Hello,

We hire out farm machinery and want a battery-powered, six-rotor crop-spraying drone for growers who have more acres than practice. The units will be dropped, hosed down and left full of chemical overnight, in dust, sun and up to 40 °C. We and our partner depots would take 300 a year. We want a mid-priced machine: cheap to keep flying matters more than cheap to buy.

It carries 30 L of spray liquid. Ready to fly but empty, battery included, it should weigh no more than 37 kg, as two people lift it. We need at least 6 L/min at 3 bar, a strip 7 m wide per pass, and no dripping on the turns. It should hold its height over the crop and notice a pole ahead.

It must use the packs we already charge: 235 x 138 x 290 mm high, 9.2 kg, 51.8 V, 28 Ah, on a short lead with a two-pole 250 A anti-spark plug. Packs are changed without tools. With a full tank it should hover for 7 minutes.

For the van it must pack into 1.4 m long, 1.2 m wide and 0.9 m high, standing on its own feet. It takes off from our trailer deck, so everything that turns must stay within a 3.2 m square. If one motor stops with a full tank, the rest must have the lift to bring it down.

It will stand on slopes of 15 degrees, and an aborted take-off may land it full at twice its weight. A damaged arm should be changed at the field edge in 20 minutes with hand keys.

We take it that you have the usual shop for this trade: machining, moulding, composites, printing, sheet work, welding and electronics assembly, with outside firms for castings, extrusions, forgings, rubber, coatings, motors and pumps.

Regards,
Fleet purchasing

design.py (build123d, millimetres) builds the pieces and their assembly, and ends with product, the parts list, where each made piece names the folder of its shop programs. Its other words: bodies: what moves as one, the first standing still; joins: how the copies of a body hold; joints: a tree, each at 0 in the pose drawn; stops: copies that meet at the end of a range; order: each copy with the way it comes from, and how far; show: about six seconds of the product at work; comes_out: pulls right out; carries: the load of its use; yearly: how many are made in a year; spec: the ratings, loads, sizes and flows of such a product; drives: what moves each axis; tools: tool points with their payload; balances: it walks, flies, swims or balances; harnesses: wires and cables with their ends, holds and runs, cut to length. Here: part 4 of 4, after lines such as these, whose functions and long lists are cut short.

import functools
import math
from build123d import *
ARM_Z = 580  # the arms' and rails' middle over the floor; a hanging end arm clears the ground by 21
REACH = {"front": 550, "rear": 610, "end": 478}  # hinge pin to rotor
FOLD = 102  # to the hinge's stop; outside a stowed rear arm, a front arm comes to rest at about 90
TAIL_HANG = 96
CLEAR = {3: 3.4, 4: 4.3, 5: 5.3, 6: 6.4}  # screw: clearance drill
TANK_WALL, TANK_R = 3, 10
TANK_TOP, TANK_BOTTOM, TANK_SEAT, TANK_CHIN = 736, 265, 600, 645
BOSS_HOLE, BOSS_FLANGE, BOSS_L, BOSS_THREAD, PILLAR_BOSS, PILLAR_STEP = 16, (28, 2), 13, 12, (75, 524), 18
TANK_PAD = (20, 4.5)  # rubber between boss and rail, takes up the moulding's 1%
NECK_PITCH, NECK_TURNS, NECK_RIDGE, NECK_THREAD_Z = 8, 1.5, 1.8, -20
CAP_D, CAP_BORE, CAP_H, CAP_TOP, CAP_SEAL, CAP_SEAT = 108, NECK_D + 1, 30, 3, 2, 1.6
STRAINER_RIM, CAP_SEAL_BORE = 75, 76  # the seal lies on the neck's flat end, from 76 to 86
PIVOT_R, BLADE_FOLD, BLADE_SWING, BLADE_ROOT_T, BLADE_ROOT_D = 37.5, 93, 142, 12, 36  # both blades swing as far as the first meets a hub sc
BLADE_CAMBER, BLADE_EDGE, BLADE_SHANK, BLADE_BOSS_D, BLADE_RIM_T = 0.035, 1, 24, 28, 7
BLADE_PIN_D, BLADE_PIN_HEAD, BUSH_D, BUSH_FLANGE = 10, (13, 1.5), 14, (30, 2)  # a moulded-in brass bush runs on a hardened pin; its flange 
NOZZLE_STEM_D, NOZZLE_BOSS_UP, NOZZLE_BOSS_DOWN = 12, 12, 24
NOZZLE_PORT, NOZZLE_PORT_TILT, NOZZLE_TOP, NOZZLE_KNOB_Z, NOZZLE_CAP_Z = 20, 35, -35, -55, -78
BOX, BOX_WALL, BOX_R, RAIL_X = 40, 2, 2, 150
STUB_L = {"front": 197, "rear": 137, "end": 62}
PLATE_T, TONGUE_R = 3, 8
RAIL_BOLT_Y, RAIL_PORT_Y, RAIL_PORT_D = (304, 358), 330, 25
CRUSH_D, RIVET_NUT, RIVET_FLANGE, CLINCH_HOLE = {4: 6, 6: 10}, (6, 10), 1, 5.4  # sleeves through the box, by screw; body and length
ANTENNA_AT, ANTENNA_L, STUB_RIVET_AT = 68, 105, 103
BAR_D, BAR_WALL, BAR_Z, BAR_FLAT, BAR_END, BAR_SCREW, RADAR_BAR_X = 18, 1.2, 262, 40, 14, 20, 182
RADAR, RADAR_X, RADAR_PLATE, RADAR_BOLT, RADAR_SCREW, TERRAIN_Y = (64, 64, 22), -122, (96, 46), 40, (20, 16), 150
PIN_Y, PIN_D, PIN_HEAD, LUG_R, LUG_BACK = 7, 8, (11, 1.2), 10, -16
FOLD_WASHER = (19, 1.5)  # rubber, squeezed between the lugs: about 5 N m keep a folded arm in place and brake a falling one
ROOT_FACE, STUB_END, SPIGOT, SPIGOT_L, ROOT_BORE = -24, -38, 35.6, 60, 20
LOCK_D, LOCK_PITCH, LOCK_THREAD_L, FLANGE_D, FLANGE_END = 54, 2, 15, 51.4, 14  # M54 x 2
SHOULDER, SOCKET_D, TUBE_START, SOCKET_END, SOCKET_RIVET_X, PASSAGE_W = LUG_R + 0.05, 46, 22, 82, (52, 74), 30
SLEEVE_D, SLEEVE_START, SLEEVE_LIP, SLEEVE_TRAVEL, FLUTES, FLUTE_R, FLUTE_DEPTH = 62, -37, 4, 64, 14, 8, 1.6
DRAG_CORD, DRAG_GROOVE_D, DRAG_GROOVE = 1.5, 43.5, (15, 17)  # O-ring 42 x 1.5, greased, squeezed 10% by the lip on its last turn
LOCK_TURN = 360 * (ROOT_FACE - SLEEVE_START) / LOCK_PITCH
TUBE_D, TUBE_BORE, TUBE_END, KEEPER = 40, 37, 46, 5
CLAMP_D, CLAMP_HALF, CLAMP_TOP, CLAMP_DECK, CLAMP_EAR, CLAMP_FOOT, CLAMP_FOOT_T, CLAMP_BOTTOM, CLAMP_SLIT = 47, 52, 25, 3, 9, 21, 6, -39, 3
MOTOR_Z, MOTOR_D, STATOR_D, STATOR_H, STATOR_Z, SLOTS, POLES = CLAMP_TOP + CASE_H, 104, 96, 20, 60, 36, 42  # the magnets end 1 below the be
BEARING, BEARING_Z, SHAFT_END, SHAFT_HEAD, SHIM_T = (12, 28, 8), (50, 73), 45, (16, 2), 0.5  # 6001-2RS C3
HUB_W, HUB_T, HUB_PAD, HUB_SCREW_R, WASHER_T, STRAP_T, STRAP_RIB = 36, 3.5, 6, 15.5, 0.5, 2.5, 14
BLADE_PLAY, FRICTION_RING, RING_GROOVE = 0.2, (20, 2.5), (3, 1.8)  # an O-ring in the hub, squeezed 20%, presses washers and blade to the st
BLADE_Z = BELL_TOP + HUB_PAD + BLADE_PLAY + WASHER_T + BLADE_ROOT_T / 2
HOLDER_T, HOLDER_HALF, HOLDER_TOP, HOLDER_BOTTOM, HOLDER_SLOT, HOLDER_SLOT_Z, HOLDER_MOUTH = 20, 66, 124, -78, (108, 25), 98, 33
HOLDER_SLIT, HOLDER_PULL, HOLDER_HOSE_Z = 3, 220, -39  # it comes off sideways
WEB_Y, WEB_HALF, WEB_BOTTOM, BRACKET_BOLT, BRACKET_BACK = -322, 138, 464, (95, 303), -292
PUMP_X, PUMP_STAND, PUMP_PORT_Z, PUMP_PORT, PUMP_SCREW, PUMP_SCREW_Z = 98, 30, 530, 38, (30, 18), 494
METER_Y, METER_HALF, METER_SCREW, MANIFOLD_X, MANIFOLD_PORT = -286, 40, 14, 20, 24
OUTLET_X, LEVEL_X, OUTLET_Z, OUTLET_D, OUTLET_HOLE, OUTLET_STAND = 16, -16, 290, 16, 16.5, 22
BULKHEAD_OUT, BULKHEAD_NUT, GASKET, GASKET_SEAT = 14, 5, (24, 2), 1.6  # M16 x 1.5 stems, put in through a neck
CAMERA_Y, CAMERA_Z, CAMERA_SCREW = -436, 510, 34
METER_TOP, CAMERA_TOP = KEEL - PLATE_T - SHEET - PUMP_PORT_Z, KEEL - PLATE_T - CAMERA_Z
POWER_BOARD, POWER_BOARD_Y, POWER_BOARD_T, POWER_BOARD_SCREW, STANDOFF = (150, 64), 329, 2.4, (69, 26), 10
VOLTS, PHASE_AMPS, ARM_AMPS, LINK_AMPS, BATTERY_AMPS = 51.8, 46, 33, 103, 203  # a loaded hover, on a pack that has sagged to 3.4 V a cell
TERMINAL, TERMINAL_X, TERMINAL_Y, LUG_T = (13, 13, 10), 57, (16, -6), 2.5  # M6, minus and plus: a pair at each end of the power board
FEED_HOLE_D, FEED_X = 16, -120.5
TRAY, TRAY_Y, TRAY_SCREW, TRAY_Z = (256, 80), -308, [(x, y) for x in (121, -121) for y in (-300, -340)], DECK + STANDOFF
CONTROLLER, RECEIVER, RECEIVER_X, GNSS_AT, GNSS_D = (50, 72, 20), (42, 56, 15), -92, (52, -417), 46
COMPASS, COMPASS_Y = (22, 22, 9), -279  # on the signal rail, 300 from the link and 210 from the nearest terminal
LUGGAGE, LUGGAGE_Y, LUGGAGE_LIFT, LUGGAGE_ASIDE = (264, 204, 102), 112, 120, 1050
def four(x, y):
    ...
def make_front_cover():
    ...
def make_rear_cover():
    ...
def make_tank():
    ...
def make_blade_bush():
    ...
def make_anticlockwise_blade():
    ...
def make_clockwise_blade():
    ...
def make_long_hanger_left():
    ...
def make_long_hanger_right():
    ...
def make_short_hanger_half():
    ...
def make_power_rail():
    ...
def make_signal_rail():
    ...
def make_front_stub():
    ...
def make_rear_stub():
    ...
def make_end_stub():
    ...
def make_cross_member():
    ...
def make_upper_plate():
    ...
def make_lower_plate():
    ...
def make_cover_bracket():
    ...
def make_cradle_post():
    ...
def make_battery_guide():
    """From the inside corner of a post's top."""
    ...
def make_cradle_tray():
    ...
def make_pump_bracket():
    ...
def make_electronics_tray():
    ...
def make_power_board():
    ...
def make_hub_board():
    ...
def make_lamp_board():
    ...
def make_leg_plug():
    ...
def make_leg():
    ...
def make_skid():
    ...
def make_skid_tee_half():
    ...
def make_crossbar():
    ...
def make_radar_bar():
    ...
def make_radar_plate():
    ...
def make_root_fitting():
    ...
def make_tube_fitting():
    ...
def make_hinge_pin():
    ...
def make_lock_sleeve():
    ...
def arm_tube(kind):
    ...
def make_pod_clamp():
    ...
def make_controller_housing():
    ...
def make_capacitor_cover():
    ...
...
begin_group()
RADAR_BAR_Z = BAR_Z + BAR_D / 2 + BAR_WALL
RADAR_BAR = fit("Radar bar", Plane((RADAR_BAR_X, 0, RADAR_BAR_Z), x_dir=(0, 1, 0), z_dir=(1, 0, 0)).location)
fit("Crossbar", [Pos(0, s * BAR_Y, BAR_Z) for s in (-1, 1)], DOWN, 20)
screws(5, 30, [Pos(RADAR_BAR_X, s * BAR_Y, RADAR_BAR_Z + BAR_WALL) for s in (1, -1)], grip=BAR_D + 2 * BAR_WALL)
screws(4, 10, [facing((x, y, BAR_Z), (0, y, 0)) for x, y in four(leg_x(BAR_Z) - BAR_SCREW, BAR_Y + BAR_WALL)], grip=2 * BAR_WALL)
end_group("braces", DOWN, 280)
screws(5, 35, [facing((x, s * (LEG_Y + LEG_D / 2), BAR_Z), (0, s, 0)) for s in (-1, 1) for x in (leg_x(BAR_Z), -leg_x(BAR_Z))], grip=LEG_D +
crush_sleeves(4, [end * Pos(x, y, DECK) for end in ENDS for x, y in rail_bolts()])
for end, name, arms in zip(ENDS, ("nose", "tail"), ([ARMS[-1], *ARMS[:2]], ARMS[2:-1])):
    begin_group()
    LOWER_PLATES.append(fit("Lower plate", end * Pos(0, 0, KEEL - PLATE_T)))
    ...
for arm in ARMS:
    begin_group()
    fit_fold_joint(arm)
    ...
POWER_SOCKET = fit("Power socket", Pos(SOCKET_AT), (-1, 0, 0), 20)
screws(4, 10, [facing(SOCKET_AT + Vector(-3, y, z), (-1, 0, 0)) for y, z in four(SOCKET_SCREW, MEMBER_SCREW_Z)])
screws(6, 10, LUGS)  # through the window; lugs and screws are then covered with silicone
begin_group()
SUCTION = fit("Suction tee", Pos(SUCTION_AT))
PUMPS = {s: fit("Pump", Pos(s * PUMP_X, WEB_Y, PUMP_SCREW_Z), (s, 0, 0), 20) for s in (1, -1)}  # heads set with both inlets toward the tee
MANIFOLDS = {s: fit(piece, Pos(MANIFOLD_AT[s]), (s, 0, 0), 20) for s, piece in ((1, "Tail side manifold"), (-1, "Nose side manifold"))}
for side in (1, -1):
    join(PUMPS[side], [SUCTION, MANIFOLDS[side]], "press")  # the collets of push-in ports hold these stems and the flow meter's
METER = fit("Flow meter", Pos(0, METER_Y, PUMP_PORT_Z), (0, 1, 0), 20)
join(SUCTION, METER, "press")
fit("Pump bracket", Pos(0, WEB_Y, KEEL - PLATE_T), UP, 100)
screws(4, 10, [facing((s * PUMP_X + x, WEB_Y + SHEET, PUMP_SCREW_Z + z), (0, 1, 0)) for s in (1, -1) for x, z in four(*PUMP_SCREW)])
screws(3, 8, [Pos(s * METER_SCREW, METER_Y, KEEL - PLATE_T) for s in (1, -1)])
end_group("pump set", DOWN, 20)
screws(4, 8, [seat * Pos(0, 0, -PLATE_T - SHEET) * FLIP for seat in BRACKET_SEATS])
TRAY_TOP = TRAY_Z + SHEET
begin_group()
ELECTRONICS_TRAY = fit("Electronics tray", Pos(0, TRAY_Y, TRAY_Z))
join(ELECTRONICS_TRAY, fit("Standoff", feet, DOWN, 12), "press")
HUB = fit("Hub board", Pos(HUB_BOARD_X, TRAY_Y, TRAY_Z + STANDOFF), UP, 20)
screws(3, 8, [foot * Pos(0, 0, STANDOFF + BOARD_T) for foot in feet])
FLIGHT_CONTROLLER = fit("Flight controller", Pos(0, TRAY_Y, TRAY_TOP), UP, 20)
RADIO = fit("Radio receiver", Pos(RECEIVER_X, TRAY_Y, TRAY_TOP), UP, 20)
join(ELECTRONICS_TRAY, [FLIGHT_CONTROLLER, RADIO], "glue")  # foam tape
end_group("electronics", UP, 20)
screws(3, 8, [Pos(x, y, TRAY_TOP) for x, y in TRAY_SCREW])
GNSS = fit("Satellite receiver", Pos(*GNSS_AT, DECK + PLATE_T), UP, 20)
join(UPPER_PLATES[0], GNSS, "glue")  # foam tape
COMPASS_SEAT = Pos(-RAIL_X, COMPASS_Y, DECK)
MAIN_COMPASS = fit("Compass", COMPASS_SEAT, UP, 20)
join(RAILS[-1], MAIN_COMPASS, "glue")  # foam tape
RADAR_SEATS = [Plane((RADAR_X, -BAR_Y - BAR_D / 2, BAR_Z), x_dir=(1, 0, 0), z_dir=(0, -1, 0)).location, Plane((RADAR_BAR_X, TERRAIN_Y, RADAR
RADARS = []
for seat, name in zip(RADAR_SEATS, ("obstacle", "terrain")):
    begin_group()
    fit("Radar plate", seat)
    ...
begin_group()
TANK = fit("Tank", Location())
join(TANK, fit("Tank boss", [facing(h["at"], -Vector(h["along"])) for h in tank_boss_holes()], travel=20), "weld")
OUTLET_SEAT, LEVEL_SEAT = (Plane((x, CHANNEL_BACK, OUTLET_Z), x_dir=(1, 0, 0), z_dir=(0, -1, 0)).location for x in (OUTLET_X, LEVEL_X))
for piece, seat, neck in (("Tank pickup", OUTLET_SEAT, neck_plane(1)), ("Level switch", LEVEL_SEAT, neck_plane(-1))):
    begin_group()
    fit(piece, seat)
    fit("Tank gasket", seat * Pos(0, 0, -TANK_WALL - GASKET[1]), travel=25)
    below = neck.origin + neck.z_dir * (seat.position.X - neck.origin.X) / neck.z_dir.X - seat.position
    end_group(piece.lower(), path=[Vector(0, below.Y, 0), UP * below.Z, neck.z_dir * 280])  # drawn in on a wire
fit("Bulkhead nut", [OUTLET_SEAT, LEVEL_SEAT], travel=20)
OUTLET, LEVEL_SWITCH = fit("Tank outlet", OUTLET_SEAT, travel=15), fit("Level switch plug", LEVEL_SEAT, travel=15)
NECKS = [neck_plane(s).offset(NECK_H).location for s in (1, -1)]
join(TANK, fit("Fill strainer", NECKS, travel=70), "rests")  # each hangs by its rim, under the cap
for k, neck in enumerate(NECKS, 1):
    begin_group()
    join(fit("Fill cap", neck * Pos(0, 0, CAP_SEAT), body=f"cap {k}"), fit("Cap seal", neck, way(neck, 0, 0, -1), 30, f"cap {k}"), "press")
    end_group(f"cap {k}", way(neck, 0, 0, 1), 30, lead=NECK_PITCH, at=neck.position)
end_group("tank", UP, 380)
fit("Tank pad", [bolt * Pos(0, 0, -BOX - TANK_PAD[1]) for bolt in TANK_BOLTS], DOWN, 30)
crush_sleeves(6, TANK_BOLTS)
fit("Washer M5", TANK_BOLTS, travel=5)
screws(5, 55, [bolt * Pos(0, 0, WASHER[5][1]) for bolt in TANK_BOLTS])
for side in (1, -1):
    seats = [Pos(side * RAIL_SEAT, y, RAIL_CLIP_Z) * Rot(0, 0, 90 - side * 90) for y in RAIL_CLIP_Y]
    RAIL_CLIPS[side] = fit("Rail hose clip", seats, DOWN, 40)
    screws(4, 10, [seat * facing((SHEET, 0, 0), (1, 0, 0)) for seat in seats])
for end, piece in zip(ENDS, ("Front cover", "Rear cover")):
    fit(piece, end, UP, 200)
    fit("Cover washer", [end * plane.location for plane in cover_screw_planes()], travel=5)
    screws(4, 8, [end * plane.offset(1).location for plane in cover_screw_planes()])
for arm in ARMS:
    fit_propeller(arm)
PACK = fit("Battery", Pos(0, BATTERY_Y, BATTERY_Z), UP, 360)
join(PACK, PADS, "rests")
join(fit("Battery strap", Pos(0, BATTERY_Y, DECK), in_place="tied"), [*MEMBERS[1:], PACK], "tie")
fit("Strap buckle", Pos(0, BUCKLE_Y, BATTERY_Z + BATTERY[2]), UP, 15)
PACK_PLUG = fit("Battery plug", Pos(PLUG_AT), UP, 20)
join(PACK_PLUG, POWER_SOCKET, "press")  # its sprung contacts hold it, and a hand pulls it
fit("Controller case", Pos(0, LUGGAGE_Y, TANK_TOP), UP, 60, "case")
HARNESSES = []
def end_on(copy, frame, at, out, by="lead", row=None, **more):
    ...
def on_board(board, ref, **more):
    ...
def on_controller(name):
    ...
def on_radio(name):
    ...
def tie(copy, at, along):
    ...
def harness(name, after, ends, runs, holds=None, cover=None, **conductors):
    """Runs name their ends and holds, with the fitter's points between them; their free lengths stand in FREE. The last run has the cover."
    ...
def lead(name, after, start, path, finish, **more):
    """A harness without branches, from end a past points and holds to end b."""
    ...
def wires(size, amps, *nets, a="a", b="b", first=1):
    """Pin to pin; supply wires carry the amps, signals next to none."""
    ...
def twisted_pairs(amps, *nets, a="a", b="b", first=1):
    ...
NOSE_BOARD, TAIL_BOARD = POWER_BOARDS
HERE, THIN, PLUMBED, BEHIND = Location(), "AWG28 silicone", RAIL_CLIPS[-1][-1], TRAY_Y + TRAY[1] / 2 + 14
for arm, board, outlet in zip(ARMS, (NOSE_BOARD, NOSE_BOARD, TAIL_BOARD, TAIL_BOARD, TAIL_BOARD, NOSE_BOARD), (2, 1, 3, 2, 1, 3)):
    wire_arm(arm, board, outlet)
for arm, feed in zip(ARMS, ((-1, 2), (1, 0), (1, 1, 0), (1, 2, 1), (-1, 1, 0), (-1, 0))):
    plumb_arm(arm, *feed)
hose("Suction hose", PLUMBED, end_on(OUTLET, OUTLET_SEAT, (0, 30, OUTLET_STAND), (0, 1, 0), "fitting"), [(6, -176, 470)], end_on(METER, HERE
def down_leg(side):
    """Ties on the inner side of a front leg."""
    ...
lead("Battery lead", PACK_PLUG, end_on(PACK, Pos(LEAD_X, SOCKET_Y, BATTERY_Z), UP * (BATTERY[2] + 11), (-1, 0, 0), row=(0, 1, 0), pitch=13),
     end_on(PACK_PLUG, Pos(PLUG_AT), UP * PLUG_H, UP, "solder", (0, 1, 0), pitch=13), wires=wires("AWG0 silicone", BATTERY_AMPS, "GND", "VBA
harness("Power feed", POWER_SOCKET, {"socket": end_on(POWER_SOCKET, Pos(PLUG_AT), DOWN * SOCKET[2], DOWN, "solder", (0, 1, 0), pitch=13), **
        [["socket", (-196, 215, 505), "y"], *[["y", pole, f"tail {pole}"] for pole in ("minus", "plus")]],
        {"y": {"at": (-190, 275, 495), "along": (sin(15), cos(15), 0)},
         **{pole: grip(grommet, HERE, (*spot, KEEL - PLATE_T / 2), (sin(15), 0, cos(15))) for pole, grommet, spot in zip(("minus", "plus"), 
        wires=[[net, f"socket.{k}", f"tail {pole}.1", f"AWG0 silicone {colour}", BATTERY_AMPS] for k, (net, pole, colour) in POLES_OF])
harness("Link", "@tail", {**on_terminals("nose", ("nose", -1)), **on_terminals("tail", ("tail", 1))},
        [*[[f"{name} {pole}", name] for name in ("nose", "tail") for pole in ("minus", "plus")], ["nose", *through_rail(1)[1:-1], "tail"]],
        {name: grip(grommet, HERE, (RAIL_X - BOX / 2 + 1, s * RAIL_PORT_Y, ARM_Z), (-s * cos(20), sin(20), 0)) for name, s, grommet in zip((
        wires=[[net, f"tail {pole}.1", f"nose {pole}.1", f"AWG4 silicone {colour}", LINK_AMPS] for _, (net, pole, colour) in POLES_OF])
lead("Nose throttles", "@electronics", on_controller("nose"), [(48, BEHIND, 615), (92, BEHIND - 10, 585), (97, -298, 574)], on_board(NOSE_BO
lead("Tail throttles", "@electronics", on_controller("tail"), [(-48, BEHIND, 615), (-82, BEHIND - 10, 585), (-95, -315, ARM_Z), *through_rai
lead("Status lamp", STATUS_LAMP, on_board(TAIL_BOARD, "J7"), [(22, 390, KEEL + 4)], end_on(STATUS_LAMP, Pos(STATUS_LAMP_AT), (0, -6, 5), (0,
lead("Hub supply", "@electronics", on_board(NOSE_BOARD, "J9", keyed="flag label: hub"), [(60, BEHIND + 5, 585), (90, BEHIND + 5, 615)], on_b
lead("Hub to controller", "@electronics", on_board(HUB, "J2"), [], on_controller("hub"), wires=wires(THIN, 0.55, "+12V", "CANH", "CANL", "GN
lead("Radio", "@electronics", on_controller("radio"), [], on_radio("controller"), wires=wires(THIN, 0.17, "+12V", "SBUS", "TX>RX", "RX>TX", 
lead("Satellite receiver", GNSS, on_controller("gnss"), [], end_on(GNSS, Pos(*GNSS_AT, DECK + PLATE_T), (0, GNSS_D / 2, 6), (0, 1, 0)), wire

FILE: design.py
lead("Flow meter", "@electronics", on_controller("meter"), [(10, BEHIND + 12, 600), (42, BEHIND, 555), (38, METER_Y, 542)], end_on(METER, Pos(0, METER_Y, PUMP_PORT_Z), (19, 0, 12), (1, 0, 0)), wires=wires(THIN, 0.02, "+5V", "FLOW", "GND"))
lead("Level switch", PLUMBED, on_controller("level"), [(-8, BEHIND + 14, 600), (-18, -225, 540), (LEVEL_X, -180, 420)], end_on(LEVEL_SWITCH, LEVEL_SEAT, (0, 24, OUTLET_STAND), (0, 1, 0)),
     wires=wires(THIN, 0.02, "+5V", "LEVEL", "GND"), cover="sleeve")
lead("Compass", MAIN_COMPASS, on_controller("compass"), [(-66, -326, 630), (-120, -312, 630), (-RAIL_X, -312, 614)], end_on(MAIN_COMPASS, COMPASS_SEAT, (0, -COMPASS[1] / 2, 6), (0, -1, 0)),
     wires=wires(THIN, 0.01, "+5V", "SCL", "SDA", "GND"), cover="twisted")
harness("Camera", "@electronics", {"power": on_board(HUB, "J5", keyed="flag label: camera"), "video": on_radio("video"), "camera": end_on(CAMERA, Pos(0, CAMERA_Y, CAMERA_Z), (0, 12, 0), (0, 1, 0))},
        [["power", (38, BEHIND - 16, 630), (-20, BEHIND + 18, 600), "y"], ["video", (-76, BEHIND + 8, 600), "y"], ["y", (-24, WEB_Y, 504), "camera"]], {"y": {"at": (-42, BEHIND - 2, 545), "along": DOWN}},
        cables=twisted_pairs(0.25, "+12V_CAMERA", "GND", a="power", b="camera") + twisted_pairs(0, "VIDEO+", "VIDEO-", a="video", b="camera", first=3))
for k, side in enumerate((1, -1), 1):
    under = Pos(side * PUMP_X, WEB_Y - PUMP_STAND, PUMP_SCREW_Z - 54)
    harness(f"Pump {k}", "@electronics", {"power": on_board(NOSE_BOARD, f"J{9 + k}", keyed=f"flag label: pump {k}"), "speed": on_controller(f"pump {k}"), "pump": end_on(PUMPS[side], under, (0, 12, 0), DOWN)},
            [["power", (side * 30, BEHIND - 4, 571), "y"], ["speed", (side * 22, BEHIND + 4, 605), "y"], ["y", point(under, 0, 50, 0), point(under, 0, 28, -16), "pump"]],
            {"y": {"at": (side * 62, BEHIND - 12, 540), "along": DOWN}},
            wires=wires("AWG20 silicone", 1.2, "GND", f"AUX{k + 1}", a="power", b="pump") + wires(THIN, 0.01, f"PUMP{k}", "SGND", a="speed", b="pump", first=3))
for arm, x in ((ARMS[1], 14), (ARMS[5], -2)):  # the 2 mm plug passes the rivet nut
    lead(f"Aerial {arm.n}", "@electronics", end_on(RADIO, Pos(RECEIVER_X, TRAY_Y, TRAY_TOP), (x, -RECEIVER[1] / 2, 8), (0, -1, 0), "U.FL", exit=(1, 0, 0)),
         [(-62, -374, 608), point(arm.stub, -STUB_L["front"] - 30, 0, 13), point(arm.stub, -STUB_L["front"], 0, 13), point(arm.stub, -ANTENNA_AT - 25, 0, -14)],
         end_on(arm.part["antenna"], arm.stub, (-ANTENNA_AT - 2, 0, 11 - BOX / 2), (-1, 0, 0)), cables=[{"kind": "coax 1.13", "d": 1.13, "from": "a", "to": "b"}])
RADAR_CABLES, OVER_BAR = [twisted_pairs(0.13, f"+12V_RADAR{k}", "CANH", "CANL", "GND") for k in (1, 2)], BAR_D / 2 + 2
lead("Obstacle radar", "@terrain radar", on_board(HUB, "J4", keyed="flag label: obstacle"), [(70, BEHIND + 20, 605), (0, BEHIND + 28, 576), (-100, BEHIND + 10, 540), *down_leg(-1), (-205, -262, BAR_Z + 14)],
     end_on(RADARS[0], RADAR_SEATS[0], (-RADAR[0] / 2, 0, 12), (-1, 0, 0)), cables=RADAR_CABLES[1])
lead("Terrain radar", "@terrain radar", on_board(HUB, "J3", keyed="flag label: terrain"), [(95, BEHIND + 14, 605), (115, BEHIND + 6, 540), *down_leg(1), *[tie(RADAR_BAR, (RADAR_BAR_X, y, RADAR_BAR_Z + OVER_BAR), (0, 1, 0)) for y in (-150, 60)], (RADAR_BAR_X + 52, 125, BAR_Z)],
     end_on(RADARS[1], RADAR_SEATS[1], (0, RADAR[1] / 2, 12), (0, 1, 0)), cables=RADAR_CABLES[0])


def copies(piece, shape):
    return [place * shape for place in PLACES[piece]]


if __name__ == "__main__":
    assembly = Compound(children=[
        *copies("Power rail", make_power_rail()),  # Power rail
        *copies("Signal rail", make_signal_rail()),  # Signal rail
        *copies("Cross member", make_cross_member()),  # Cross member
        *copies("Cradle post", make_cradle_post()),  # Cradle post
        *copies("Cradle tray", make_cradle_tray()),  # Cradle tray
        *copies("Battery guide", make_battery_guide()),  # Battery guide
        *copies("Upper plate", make_upper_plate()),  # Upper plate
        *copies("Lower plate", make_lower_plate()),  # Lower plate
        *copies("Front stub", make_front_stub()),  # Front stub
        *copies("Rear stub", make_rear_stub()),  # Rear stub
        *copies("End stub", make_end_stub()),  # End stub
        *copies("Cover bracket", make_cover_bracket()),  # Cover bracket
        *copies("Pump bracket", make_pump_bracket()),  # Pump bracket
        *copies("Electronics tray", make_electronics_tray()),  # Electronics tray
        *copies("Radar plate", make_radar_plate()),  # Radar plate
        *copies("Leg plug", make_leg_plug()),  # Leg plug
        *copies("Leg", make_leg()),  # Leg
        *copies("Skid", make_skid()),  # Skid
        *copies("Skid tee half", make_skid_tee_half()),  # Skid tee half
        *copies("Crossbar", make_crossbar()),  # Crossbar
        *copies("Radar bar", make_radar_bar()),  # Radar bar
        *copies("Root fitting", make_root_fitting()),  # Root fitting
        *copies("Tube fitting", make_tube_fitting()),  # Tube fitting
        *copies("Hinge pin", make_hinge_pin()),  # Hinge pin

        *copies("Lock sleeve", make_lock_sleeve()),  # Lock sleeve
        *copies("Pod clamp", make_pod_clamp()),  # Pod clamp
        *copies("Controller housing", make_controller_housing()),  # Controller housing
        *copies("Capacitor cover", make_capacitor_cover()),  # Capacitor cover
        *copies("Motor base", make_motor_base()),  # Motor base
        *copies("Motor shaft", make_motor_shaft()),  # Motor shaft
        *copies("Motor bell", make_motor_bell()),  # Motor bell
        *copies("Rotor yoke", make_rotor_yoke()),  # Rotor yoke
        *copies("Propeller hub", make_propeller_hub()),  # Propeller hub
        *copies("Hub strap", make_hub_strap()),  # Hub strap
        *copies("Blade pin", make_blade_pin()),  # Blade pin
        *copies("Blade bush", make_blade_bush()),  # Blade bush
        *copies("Anticlockwise blade", make_anticlockwise_blade()),  # Anticlockwise blade
        *copies("Clockwise blade", make_clockwise_blade()),  # Clockwise blade
        *copies("Blade holder", make_blade_holder()),  # Blade holder
        *copies("Lamp lens", make_lamp_lens()),  # Lamp lens
        *copies("Long hanger left", make_long_hanger_left()),  # Long hanger left
        *copies("Long hanger right", make_long_hanger_right()),  # Long hanger right
        *copies("Short hanger half", make_short_hanger_half()),  # Short hanger half
        *copies("Tank", make_tank()),  # Tank
        *copies("Front cover", make_front_cover()),  # Front cover
        *copies("Rear cover", make_rear_cover()),  # Rear cover
        *copies("Power board", make_power_board()),  # Power board
        *copies("Hub board", make_hub_board()),  # Hub board
        *copies("Lamp board", make_lamp_board()),  # Lamp board
        *copies("Front arm tube", arm_tube("front")),  # Front arm tube
        *copies("Rear arm tube", arm_tube("rear")),  # Rear arm tube
        *copies("End arm tube", arm_tube("end")),  # End arm tube
        *copies("Socket rivet", make_blind_rivet((SOCKET_D - TUBE_BORE) / 2, sunk=True)),  # Socket rivet
        *copies("Clamp rivet", make_blind_rivet((CLAMP_D - TUBE_BORE) / 2)),  # Clamp rivet
        *copies("Stub rivet", make_blind_rivet(BOX_WALL)),  # Stub rivet
        *copies("Fold friction washer", make_ring(PIN_D, *FOLD_WASHER)),  # Fold friction washer
        *copies("Root cable bush", make_cable_bush(ROOT_BORE)),  # Root cable bush
        *copies("Tube cable bush", make_cable_bush(TUBE_BORE)),  # Tube cable bush
        *copies("Bearing spacer", make_ring(12.2, 16, BEARING_Z[1] - BEARING_Z[0] - BEARING[2])),  # Bearing spacer
        *copies("Wave washer", make_wave_washer()),  # Wave washer
        *copies("Shim", make_ring(12.1, 17, SHIM_T)),  # Shim
        *copies("Circlip", make_circlip()),  # Circlip
        *copies("Stator", make_stator()),  # Stator
        *copies("Magnet ring", make_magnet_ring()),  # Magnet ring
        *copies("Speed controller", make_speed_controller()),  # Speed controller
        *copies("Blade washer", make_ring(BLADE_PIN_D + 0.2, BLADE_BOSS_D, WASHER_T)),  # Blade washer
        *copies("Blade friction ring", make_o_ring(*FRICTION_RING)),  # Blade friction ring
        *copies("Sleeve drag ring", make_o_ring(DRAG_GROOVE_D, DRAG_CORD)),  # Sleeve drag ring
        *copies("Lead bush", make_lead_bush()),  # Lead bush
        *copies("Arm hose clip", make_arm_clip()),  # Arm hose clip
        *copies("Rail hose clip", make_rail_clip()),  # Rail hose clip
        *copies("Stem tie", make_stem_tie()),  # Stem tie
        *copies("Tube tie", make_tube_tie()),  # Tube tie
        *copies("Hose splitter", make_hose_splitter()),  # Hose splitter
        *copies("Nozzle stem", make_nozzle_stem()),  # Nozzle stem
        *copies("Nozzle nut", make_nozzle_nut()),  # Nozzle nut
        *copies("Nozzle body", make_nozzle_body()),  # Nozzle body
        *copies("Nozzle cap", make_nozzle_cap()),  # Nozzle cap
        *copies("Pump", make_pump()),  # Pump
        *copies("Suction tee", make_suction_tee()),  # Suction tee
        *copies("Tail side manifold", manifold(1)),  # Tail side manifold
        *copies("Nose side manifold", manifold(-1)),  # Nose side manifold
        *copies("Flow meter", make_flow_meter()),  # Flow meter
        *copies("Tank outlet", make_tank_outlet()),  # Tank outlet
        *copies("Level switch", make_level_switch()),  # Level switch
        *copies("Level switch plug", make_level_switch_plug()),  # Level switch plug
        *copies("Tank pickup", make_tank_pickup()),  # Tank pickup
        *copies("Bulkhead nut", make_bulkhead_nut()),  # Bulkhead nut
        *copies("Rivet nut", make_rivet_nut()),  # Rivet nut
        *copies("Crush sleeve M4", make_ring(CLEAR[4], CRUSH_D[4], BOX - BOX_WALL)),  # Crush sleeve M4
        *copies("Crush sleeve M6", make_ring(CLEAR[6], CRUSH_D[6], BOX - BOX_WALL)),  # Crush sleeve M6
        *copies("Tank boss", make_tank_boss()),  # Tank boss
        *copies("Tank pad", make_ring(CLEAR[5], *TANK_PAD)),  # Tank pad
        *copies("Fill strainer", make_fill_strainer()),  # Fill strainer
        *copies("Cap seal", make_ring(CAP_SEAL_BORE, CAP_BORE + 1, CAP_SEAL)),  # Cap seal
        *copies("Fill cap", make_fill_cap()),  # Fill cap
        *copies("Skid cap", make_skid_cap()),  # Skid cap
        *copies("Rail grommet", make_grommet(RAIL_PORT_D, 17)),  # Rail grommet
        *copies("Tank gasket", make_ring(OUTLET_D, *GASKET)),  # Tank gasket
        *copies("Sleeve keeper", make_sleeve_keeper()),  # Sleeve keeper
        *copies("Cover washer", make_ring(4.1, 8, 1)),  # Cover washer
        *copies("Plate grommet", make_grommet(FEED_HOLE_D, 12, PLATE_T)),  # Plate grommet
        *copies("Blind grommet", make_grommet(FEED_HOLE_D, 0, PLATE_T)),  # Blind grommet
        *copies("Power terminal", make_power_terminal()),  # Power terminal
        *copies("Flight controller", socketed_case(CONTROLLER, CONTROLLER_PORTS)),  # Flight controller
        *copies("Radio receiver", socketed_case(RECEIVER, RECEIVER_PORTS)),  # Radio receiver
        *copies("Satellite receiver", make_gnss_receiver()),  # Satellite receiver
        *copies("Compass", unit_case(COMPASS, 3)),  # Compass
        *copies("Status lamp", make_status_lamp()),  # Status lamp
        *copies("Antenna", make_antenna()),  # Antenna
        *copies("Camera", make_camera()),  # Camera
        *copies("Radar", make_radar()),  # Radar
        *copies("Radome", make_radome()),  # Radome
        *copies("Battery", make_battery()),  # Battery
        *copies("Battery pad", make_battery_pad()),  # Battery pad
        *copies("Battery strap", make_battery_strap()),  # Battery strap
        *copies("Strap buckle", make_strap_buckle()),  # Strap buckle
        *copies("Power socket", make_power_socket()),  # Power socket
        *copies("Battery plug", make_battery_plug()),  # Battery plug
        *copies("Controller case", make_controller_case()),  # Controller case
        *copies("Washer M4", make_washer(4)),  # Washer M4
        *copies("Washer M5", make_washer(5)),  # Washer M5
        *copies("Lock nut M4", make_lock_nut(4)),  # Lock nut M4
        *copies("Lock nut M5", make_lock_nut(5)),  # Lock nut M5
        *copies("Clinch nut", make_clinch_nut()),  # Clinch nut
        *copies("Standoff", make_ring(3, 4.2, STANDOFF)),  # Standoff
        *copies("Bearing outer ring", make_bearing_ring(True)),  # Bearing outer ring
        *copies("Bearing inner ring", make_bearing_ring(False)),  # Bearing inner ring
        *copies("Screw M3x8", make_cap_screw(3, 8)),  # Screw M3x8
        *copies("Screw M3x10", make_cap_screw(3, 10)),  # Screw M3x10
        *copies("Screw M4x6", make_cap_screw(4, 6)),  # Screw M4x6
        *copies("Screw M4x8", make_cap_screw(4, 8)),  # Screw M4x8
        *copies("Screw M4x10", make_cap_screw(4, 10)),  # Screw M4x10
        *copies("Screw M4x12", make_cap_screw(4, 12)),  # Screw M4x12
        *copies("Screw M4x18", make_cap_screw(4, 18)),  # Screw M4x18
        *copies("Screw M4x30", make_cap_screw(4, 30)),  # Screw M4x30
        *copies("Screw M4x40", make_cap_screw(4, 40)),  # Screw M4x40
        *copies("Screw M4x50", make_cap_screw(4, 50)),  # Screw M4x50
        *copies("Screw M4x55", make_cap_screw(4, 55)),  # Screw M4x55
        *copies("Screw M5x12", make_cap_screw(5, 12)),  # Screw M5x12
        *copies("Screw M5x30", make_cap_screw(5, 30)),  # Screw M5x30
        *copies("Screw M5x35", make_cap_screw(5, 35)),  # Screw M5x35
        *copies("Screw M5x55", make_cap_screw(5, 55)),  # Screw M5x55
        *copies("Screw M6x10", make_cap_screw(6, 10)),  # Screw M6x10
    ])


# ---------------------------------------------------------------- product
BLACK, NYLON, YELLOW, STEEL = "black anodised", "#1c1d20 plastic", "#ffe600 plastic", "stainless steel"
MOTOR_KIT = "frameless brushless outrunner motor 9620, 110 KV, 14S, 5000 W peak, wound stator and magnets"
TANK_MIDDLE = (0, -60, 530)
RADAR_UNIT = "24 GHz ranging radar, CAN, 12 V 1.5 W"
LEVEL_UNIT = "liquid level sensor 5 V, M16 x 1.5 bulkhead stem, with angled plug"
STRAP_UNIT = "polyester webbing strap 25 mm with end loops and cam buckle, 1,000 N"


def made(folder, material, finish, **more):
    return {"folder": folder, "material": material, "finish": finish, **more}


def unit(name, material, finish, grams, **more):
    return {"bought": name, "material": material, "finish": finish, "grams": grams, **more}


def thread(male, d, pitch, start, end):
    return {"male": male, "d": d, "pitch": pitch, "from": start, "to": end}


STEM_THREAD = [thread(True, OUTLET_D, 1.5, (0, 0, 1 - TANK_WALL), (0, 0, BULKHEAD_OUT))]
ELBOW_THREAD = [thread(False, OUTLET_D, 1.5, (0, 0, BULKHEAD_NUT), (0, 0, BULKHEAD_OUT + 1))]


def set_down(name, on, pull, far, at, about, angle):
    """A loose thing that a hand pulls off and lays on the floor."""
    return {"name": name, "type": "turn-slide", "on": on, "moves": name, "at": at, "axis": pull, "about": about, "range": {"slide": [0, far], "turn": sorted((0, angle))}, "loose": True, "after": {f"{name}.slide": far}}


def arm_joints(a):
    up, p, drop = way(a.pod, 0, 0, 1), a.part, (ARM_Z - HOLDER_T / 2) / 2
    fold = {"name": f"fold {a.n}", "type": "hinge", "on": "frame", "moves": a.body, "at": point(a.root, 0, PIN_Y), "axis": way(a.root, 0, 0, 1), "range": [-a.hang, FOLD - a.hang],
            "after": {f"sleeve {a.n}.slide": SLEEVE_TRAVEL - a.sleeve}}
    # Spread, an arm is held by its sleeve. Unlocked, the friction washers keep a side arm where it is put; an end arm is let down by hand.
    fold.update(holds_by=[p["brakes"][0], p["root"]] if a.kind != "end" else "hand" if a.hang else [p["sleeve"], p["root"]])
    # The sleeve is a union nut on the arm. Over its last 13 mm it screws onto the root, where turn and slide go together
    sleeve = {"name": f"sleeve {a.n}", "type": "turn-slide", "on": a.body, "moves": f"sleeve {a.n}", "at": point(a.tube, a.sleeve + FLANGE_END, 0, 0), "axis": way(a.tube, 1, 0, 0),
              "range": {"slide": [-a.sleeve, SLEEVE_TRAVEL - a.sleeve], "turn": [-LOCK_TURN * bool(a.sleeve), LOCK_TURN * (not a.sleeve)]}}
    rotor = {"name": a.rotor, "type": "hinge", "on": a.body, "moves": a.rotor, "at": point(a.pod, 0, 0, STATOR_Z), "axis": up * a.spin}
    blades = [{"name": f"blade {a.n}{k}", "type": "hinge", "on": a.rotor, "moves": f"blade {a.n}{k}", "at": point(pivot, 0, 0, BLADE_Z), "axis": up * -s, "range": [0, BLADE_FOLD + BLADE_SWING], "holds_by": [washer, blade]}
              for pivot, s, k, washer, blade in zip(a.pivots, (1, -1), "ab", p["washers"], p["blades"])]
    holder = set_down(f"holder {a.n}", a.body, way(a.pod, 0, -a.mouth, 0), HOLDER_PULL, point(a.pod, -a.holder - drop, 0, -drop), way(a.pod, 0, a.mouth, 0), 90 * a.mouth)
    if a.hang:
        for joint in (sleeve, rotor, *blades, holder):
            joint["after"] = {fold["name"]: -a.hang, **joint.get("after", {})}
    return [fold, sleeve, rotor, *blades, holder]


product = {
    "name": "Six-rotor crop-spraying drone, 30 L",
    "yearly": 300,
    "pieces": {
        "Power rail": made("power_rail", "aluminium 6063-T6", BLACK),
        "Signal rail": made("signal_rail", "aluminium 6063-T6", BLACK),
        "Cross member": made("cross_member", "aluminium 6061-T6", BLACK),
        "Cradle post": made("cradle_post", "aluminium 6063-T6", BLACK),
        "Cradle tray": made("cradle_tray", "aluminium 5052-H32", BLACK),
        "Battery guide": made("battery_guide", "PA6-GF30", NYLON),
        "Upper plate": made("upper_plate", "aluminium 6061-T6", BLACK),
        "Lower plate": made("lower_plate", "aluminium 6061-T6", BLACK),
        "Front stub": made("front_stub", "aluminium 6063-T6", BLACK),
        "Rear stub": made("rear_stub", "aluminium 6063-T6", BLACK),
        "End stub": made("end_stub", "aluminium 6063-T6", BLACK),
        "Cover bracket": made("cover_bracket", "aluminium 5052-H32", BLACK),
        "Pump bracket": made("pump_bracket", "aluminium 5052-H32", BLACK),
        "Electronics tray": made("electronics_tray", "aluminium 5052-H32", BLACK),
        "Radar plate": made("radar_plate", "aluminium 5052-H32", BLACK),
        "Leg plug": made("leg_plug", "aluminium 6061-T6", BLACK),
        "Leg": made("leg", "aluminium 6061-T6", BLACK),
        "Skid": made("skid", "aluminium 6061-T6", BLACK),
        "Skid tee half": made("skid_tee_half", "PA6-GF30", NYLON),
        "Crossbar": made("crossbar", "aluminium 6061-T4", BLACK),
        "Radar bar": made("radar_bar", "aluminium 6061-T4", BLACK),
        "Root fitting": made("root_fitting", "aluminium 6061-T6", BLACK, threads=[thread(True, LOCK_D, LOCK_PITCH, (ROOT_FACE, 0, 0), (STUB_END, 0, 0))]),
        "Tube fitting": made("tube_fitting", "aluminium 6061-T6", BLACK),
        "Hinge pin": made("hinge_pin", "stainless steel 420", "stainless steel"),
        "Lock sleeve": made("lock_sleeve", "aluminium 6061-T6", BLACK, threads=[thread(False, LOCK_D, LOCK_PITCH, (SLEEVE_START, 0, 0), (SLEEVE_START + LOCK_THREAD_L, 0, 0))]),
        "Pod clamp": made("pod_clamp", "aluminium 6063-T6", BLACK),
        "Controller housing": made("controller_housing", "aluminium 6061-T6", BLACK),
        "Capacitor cover": made("capacitor_cover", "PA6-GF30", NYLON),
        "Motor base": made("motor_base", "aluminium 6061-T6", BLACK),
        "Motor shaft": made("motor_shaft", "stainless steel 420", "stainless steel"),
        "Motor bell": made("motor_bell", "aluminium 6061-T6", BLACK),
        "Rotor yoke": made("rotor_yoke", "mild steel S235", "black paint"),
        "Propeller hub": made("propeller_hub", "aluminium 6061-T6", BLACK),
        "Hub strap": made("hub_strap", "aluminium 6061-T6", BLACK),
        "Blade pin": made("blade_pin", "stainless steel 420", STEEL),
        "Blade bush": made("blade_bush", "brass C360", "brass"),
        "Anticlockwise blade": made("anticlockwise_blade", "PA6-GF30", "#34353a plastic"),  # sized for glass fibre
        "Clockwise blade": made("clockwise_blade", "PA6-GF30", "#34353a plastic"),
        "Blade holder": made("blade_holder", "foam", "#1d1d20 foam"),  # firm closed-cell EVA, 100 kg/m3, 45 Shore C, modulus 1 MPa or more
        "Lamp lens": made("lamp_lens", "PC", "clear"),
        "Long hanger left": made("long_hanger_left", "PA6-GF30", NYLON),
        "Long hanger right": made("long_hanger_right", "PA6-GF30", NYLON),
        "Short hanger half": made("short_hanger_half", "PA6-GF30", NYLON),
        "Tank": made("tank", "HDPE", "#e6eaf0 plastic"),
        "Front cover": made("front_cover", "ASA", YELLOW),
        "Rear cover": made("rear_cover", "ASA", YELLOW),
        "Power board": made("power_board", "FR4", "green"),
        "Hub board": made("hub_board", "FR4", "green"),
        "Lamp board": made("lamp_board", "FR4", "#f0e3a0 plastic"),
        "Front arm tube": unit(f"roll-wrapped carbon fibre tube 40 x 37 x {REACH['front'] + TUBE_END - TUBE_START}", "carbon fibre", "#202226 plastic", 150),
        "Rear arm tube": unit(f"roll-wrapped carbon fibre tube 40 x 37 x {REACH['rear'] + TUBE_END - TUBE_START}", "carbon fibre", "#202226 plastic", 167),
        "End arm tube": unit(f"roll-wrapped carbon fibre tube 40 x 37 x {REACH['end'] + TUBE_END - TUBE_START}", "carbon fibre", "#202226 plastic", 136),
        "Socket rivet": unit("blind rivet 4 x 8, countersunk, aluminium, grip 3 to 5", "aluminium", "aluminium", 0.7, set=True),
        "Clamp rivet": unit("blind rivet 4 x 10, dome, aluminium, grip 5 to 6.5", "aluminium", "aluminium", 0.8, set=True),
        "Stub rivet": unit("blind rivet 4 x 6, dome, aluminium, grip 1 to 3", "aluminium", "aluminium", 0.6, set=True),
        "Fold friction washer": unit("rubber friction washer 8 x 19 x 1.5, 70 Shore A", "rubber NBR", "black rubber", 0.4),
        "Root cable bush": unit("split rubber cable bush 20 x 10 x 10", "rubber EPDM", "black rubber", 3),
        "Tube cable bush": unit("split rubber cable bush 37 x 10 x 10", "rubber EPDM", "black rubber", 11),
        "Bearing spacer": unit("steel spacer 12.2 x 16 x 15", STEEL, STEEL, 10),
        "Wave washer": unit("wave spring washer for bearing 6001, 27.6 x 23 x 0.3, 40 N", "spring steel", "bright steel", 0.4, flexible=True),
        "Shim": unit("shim ring DIN 988 12 x 17 x 0.5", STEEL, STEEL, 0.5),
        "Circlip": unit("shaft circlip DIN 471 12 x 1", "spring steel", "blackened steel", 0.6, flexible=True),
        "Stator": unit(MOTOR_KIT, "copper", "copper", 570),
        "Magnet ring": unit(MOTOR_KIT, "steel", "nickel", 80),
        "Speed controller": unit("sensorless FOC speed controller 14S, 80 A, 150 A peak, PWM input, 5 V lamp output", "FR4", "green", 110),
        "Blade washer": unit("PTFE washer 10 x 28 x 0.5", "PTFE", NYLON, 0.5),
        "Blade friction ring": unit("O-ring 20 x 2.5", "rubber FKM", "black rubber", 0.6),
        "Sleeve drag ring": unit("O-ring 42 x 1.5", "rubber FKM", "black rubber", 0.4),
        "Lead bush": unit("rubber cable bush, grommet for a 22 mm hole", "rubber", "black rubber", 1),
        "Arm hose clip": unit("hose clip for 40 mm tube and 8 mm hose", "PA6", NYLON, 4),
        "Rail hose clip": unit("twin P-clip for 8 mm hose", "PA6", NYLON, 2),
        "Stem tie": unit("cable tie 4.8 x 160", "PA6", NYLON, 1, flexible=True),
        "Tube tie": unit("cable tie 4.8 x 200", "PA6", NYLON, 1, flexible=True),
        "Hose splitter": unit("push-in Y connector 8 mm", "acetal (POM)", NYLON, 14),
        "Nozzle stem": unit("push-in bulkhead elbow 8 mm, M12 x 1", "acetal (POM)", NYLON, 16, threads=[thread(True, NOZZLE_STEM_D, 1, (0, 0, -NOZZLE_BOSS_DOWN), (0, 0, NOZZLE_TOP - 8))]),
        "Nozzle nut": unit("bulkhead nut M12 x 1", STEEL, STEEL, 7, threads=[thread(False, NOZZLE_STEM_D, 1, (0, 0, 0), (0, 0, -NOZZLE_BOSS_DOWN - NOZZLE_TOP))]),
        "Nozzle body": unit("spray nozzle body with anti-drip diaphragm", "PA6", NYLON, 36,
                            threads=[thread(False, NOZZLE_STEM_D, 1, (0, 0, NOZZLE_TOP), (0, 0, NOZZLE_TOP - 10)), thread(True, 18, 1.5, (0, 0, NOZZLE_CAP_Z), (0, 0, NOZZLE_CAP_Z - 9))]),
        "Nozzle cap": unit("nozzle cap with flat fan tip 110-015, 0.6 L/min at 3 bar", "acetal (POM)", "#f5c518 plastic", 12, threads=[thread(False, 18, 1.5, (0, 0, 0), (0, 0, -10))]),
        "Pump": unit("brushless diaphragm pump 14S 60 W, 5 L/min, 8 bar, with driver and isolated PWM input", "PA6-GF30", NYLON, 390, threads=[thread(False, 4, 0.7, (x, 0, z), (x, -10, z)) for x, z in four(*PUMP_SCREW)]),
        "Suction tee": unit("plug-in tee 12 mm", "acetal (POM)", NYLON, 30),
        "Tail side manifold": unit("plug-in manifold 12 mm to 3 x 8 mm, two ports in line", "acetal (POM)", NYLON, 28),
        "Nose side manifold": unit("plug-in manifold 12 mm to 3 x 8 mm, opposed ports", "acetal (POM)", NYLON, 28),
        "Flow meter": unit("Hall flow meter 0.5 to 10 L/min, 5 V, 12 mm push-in", "acetal (POM)", "white plastic", 70,
                           threads=[thread(False, 3, 0.5, (x, 0, METER_TOP), (x, 0, METER_TOP - 8)) for x in (METER_SCREW, -METER_SCREW)]),
        "Tank outlet": unit("elbow M16 x 1.5 to 12 mm push-in", "acetal (POM)", "light grey plastic", 16, threads=ELBOW_THREAD),
        "Tank pickup": unit("bulkhead pickup elbow M16 x 1.5 with suction gauze", "acetal (POM)", "light grey plastic", 10, threads=STEM_THREAD),
        "Bulkhead nut": unit("bulkhead nut M16 x 1.5", STEEL, STEEL, 6, threads=[thread(False, OUTLET_D, 1.5, (0, 0, 0), (0, 0, BULKHEAD_NUT))]),
        "Level switch": unit(LEVEL_UNIT, "PP", "white plastic", 9, threads=STEM_THREAD),
        "Level switch plug": unit(LEVEL_UNIT, "PP", "light grey plastic", 8, threads=ELBOW_THREAD),
        "Rivet nut": unit("blind rivet nut M4, flat head", STEEL, STEEL, 1.5, threads=[thread(False, 4, 0.7, (0, 0, 1), (0, 0, -10))]),
        "Crush sleeve M4": unit("aluminium spacer 4.3 x 6 x 38", "aluminium", "aluminium", 1.4),
        "Crush sleeve M6": unit("aluminium spacer 6.4 x 10 x 38", "aluminium", "aluminium", 4.8),
        "Tank boss": unit("blind spin-weld boss with M5 brass insert", "HDPE", "#e6eaf0 plastic", 6, threads=[thread(False, 5, 0.8, (0, 0, BOSS_FLANGE[1]), (0, 0, BOSS_FLANGE[1] - BOSS_THREAD))]),
        "Tank pad": unit("rubber washer 5 x 20 x 4.5", "rubber EPDM", "black rubber", 1.5),
        "Fill strainer": unit("basket strainer 70 mm", "PP", "white plastic", 17),
        "Cap seal": unit("flat sealing ring 76 x 96 x 2", "rubber FKM", "black rubber", 10),
        "Fill cap": unit("vented tank cap 98 x 8", "PP", NYLON, 66),
        "Skid cap": unit("rubber ferrule for 25 mm tube", "rubber", "black rubber", 12),
        "Rail grommet": unit("rubber grommet 25 x 17, 2 mm panel", "rubber", "black rubber", 2),
        "Tank gasket": unit("flat sealing ring 16 x 24 x 2", "rubber FKM", "black rubber", 1),
        "Sleeve keeper": unit("rubber stop ring 40 x 50 x 5", "rubber", "black rubber", 3),
        "Cover washer": unit("rubber washer 4 x 8 x 1", "rubber EPDM", "black rubber", 0.1),

        "Plate grommet": unit("rubber grommet 16 x 12, 3 mm panel", "rubber", "black rubber", 1),
        "Blind grommet": unit("blind rubber grommet 16, 3 mm panel", "rubber", "black rubber", 1.5),
        "Power terminal": unit("PCB power terminal M6, 25 pins, 250 A", "brass", "tin", 13, threads=[thread(False, 6, 1, (0, 0, TERMINAL[2]), (0, 0, 1))]),
        "Flight controller": unit("crop-spraying flight controller with IMU and barometer, 12 V 3 W", "aluminium", "dark grey paint", 90),
        "Radio receiver": unit("2.4 GHz control, telemetry and video receiver, 12 V 2 W", "aluminium", BLACK, 45),
        "Satellite receiver": unit("GNSS receiver with compass, 5 V", "ABS", NYLON, 35),
        "Compass": unit("potted I2C compass module, 5 V", "ABS", NYLON, 7),
        "Status lamp": unit("status LED module 5 V 0.2 W", "PC", "#ff7020 plastic", 8),
        "Antenna": unit("2.4 GHz whip antenna with M4 stud and coaxial lead", "TPE", NYLON, 14, threads=[thread(True, 4, 0.7, (0, 0, 0), (0, 0, 13))]),
        "Camera": unit("FPV camera with two lamps, 12 V 3 W", "ABS", NYLON, 95,
                       threads=[thread(False, 4, 0.7, (x, 0, CAMERA_TOP), (x, 0, CAMERA_TOP - 9.5)) for x in (CAMERA_SCREW, -CAMERA_SCREW)]),
        "Radar": unit(RADAR_UNIT, "aluminium", BLACK, 105, threads=[thread(False, 3, 0.5, (x, y, 0), (x, y, 8)) for x, y in four(*RADAR_SCREW)[::2]]),
        "Radome": unit(RADAR_UNIT, "PC", "#8e939c plastic", 6),
        "Battery": unit("lithium polymer smart battery 14S 51.8 V 28 Ah, with protection board and thermistor", "ABS", "#c9d3e0 plastic", 9200),
        "Battery pad": unit("self-adhesive rubber strip 200 x 20 x 2", "rubber EPDM", "black rubber", 9),
        "Battery strap": unit(STRAP_UNIT, "fabric", NYLON, 12),
        "Strap buckle": unit(STRAP_UNIT, "acetal (POM)", NYLON, 11),
        "Power socket": unit("QS12 anti-spark socket, 250 A, in flanged holder", "PA6", NYLON, 85),
        "Battery plug": unit("QS12 anti-spark plug, 250 A", "PA6", NYLON, 60),
        "Controller case": unit("zip case of the hand controller", "fabric", "#1b1e25 plastic", 300, prop=True),
        "Washer M4": {"bought": "ISO7089 M4"},
        "Washer M5": {"bought": "ISO7089 M5"},
        "Lock nut M4": {"bought": "ISO10511 M4"},
        "Lock nut M5": {"bought": "ISO7040 M5"},
        "Clinch nut": {"bought": "CLINCH M4"},
        "Standoff": {"bought": "STANDOFF M3x10"},
        "Bearing outer ring": {"bought": "BEARING 6001"},
        "Bearing inner ring": {"bought": "BEARING 6001"},
        **{f"Screw M{d}x{length}": {"bought": f"ISO4762 M{d}x{length}", "finish": STEEL} for d, length in sorted(SCREWS)},
    },
    "bodies": BODIES,
    "joins": JOINS,
    "joints": [
        *[joint for a in ARMS for joint in arm_joints(a)],
        *[{"name": f"cap {k}", "type": "screw", "on": "frame", "moves": f"cap {k}", "at": neck.position, "axis": way(neck, 0, 0, 1), "pitch": NECK_PITCH, "range": [0, 360 * CAP_H / NECK_PITCH], "comes_out": True}
          for k, neck in enumerate(NECKS, 1)],
        set_down("case", "frame", UP, LUGGAGE_LIFT, (LUGGAGE_ASIDE / 2, LUGGAGE_Y, (TANK_TOP + LUGGAGE[2] - LUGGAGE_LIFT) / 2), (0, 1, 0), 180),
    ],
    "stops": [{"joint": f"fold {a.n}", "at": angle - a.hang, "between": [a.part["fitting"], a.part["root"]]} for a in ARMS for angle in (0, FOLD)],
    # 110 rpm a volt is 0.087 N m an ampere: 4 N m at 46 A in the phases, 8.5 N m at 98 A.
    # A propeller lifts 118 N at 3,160 rpm and 4 N m, a sixth of the full aircraft, and 250 N at 4,600 rpm and peak torque.
    "drives": [{"joint": a.rotor, "by": [a.part["stator"], a.part["magnets"]], "rated": 5, "peak": 8.5, "speed": 27600} for a in ARMS],
    "tools": [{"on": TANK, "at": TANK_MIDDLE, "payload_kg": 30}],
    "balances": True,
    "carries": [{"on": [TANK], "newtons": 300}],
    "harnesses": HARNESSES,
    "order": STEPS[0],
    "show": [
        {"move": {"fold 4": -TAIL_HANG, "case.slide": LUGGAGE_LIFT}, "seconds": 1},
        {"move": {"case.turn": 180, **{f"sleeve {a.n}.{k}": -to for a in ARMS if a.sleeve for k, to in (("slide", a.sleeve), ("turn", LOCK_TURN))}}, "seconds": 1},
        {"move": {f"holder {a.n}.slide": HOLDER_PULL for a in ARMS}, "seconds": 0.4},
        {"move": {f"holder {a.n}.turn": 90 * a.mouth for a in ARMS}, "seconds": 0.4},
        {"move": {f"blade {a.n}{k}": BLADE_FOLD for a in ARMS for k in "ab"}, "seconds": 1},
        {"move": {a.rotor: 1800 for a in ARMS}, "seconds": 3, "steady": True},
    ],
    "spec": {
        "grams": 37000,
        "volts": VOLTS,
        # The two ends of the liquid's way; between them lie hoses, flow meter and pumps
        "flows": [{"of": "water", "bar": 0.05, "in": TANK_MIDDLE, "out": point(OUTLET_SEAT, 0, 28, OUTLET_STAND), "bore": 7},
                  {"of": "water", "bar": 3, "in": point(ARMS[0].nozzles[0], *(NOZZLE_ELBOW + NOZZLE_WAY * (NOZZLE_PORT - 2))), "out": point(ARMS[0].nozzles[0], 0, 0, NOZZLE_CAP_Z - 29)}],
    },
}
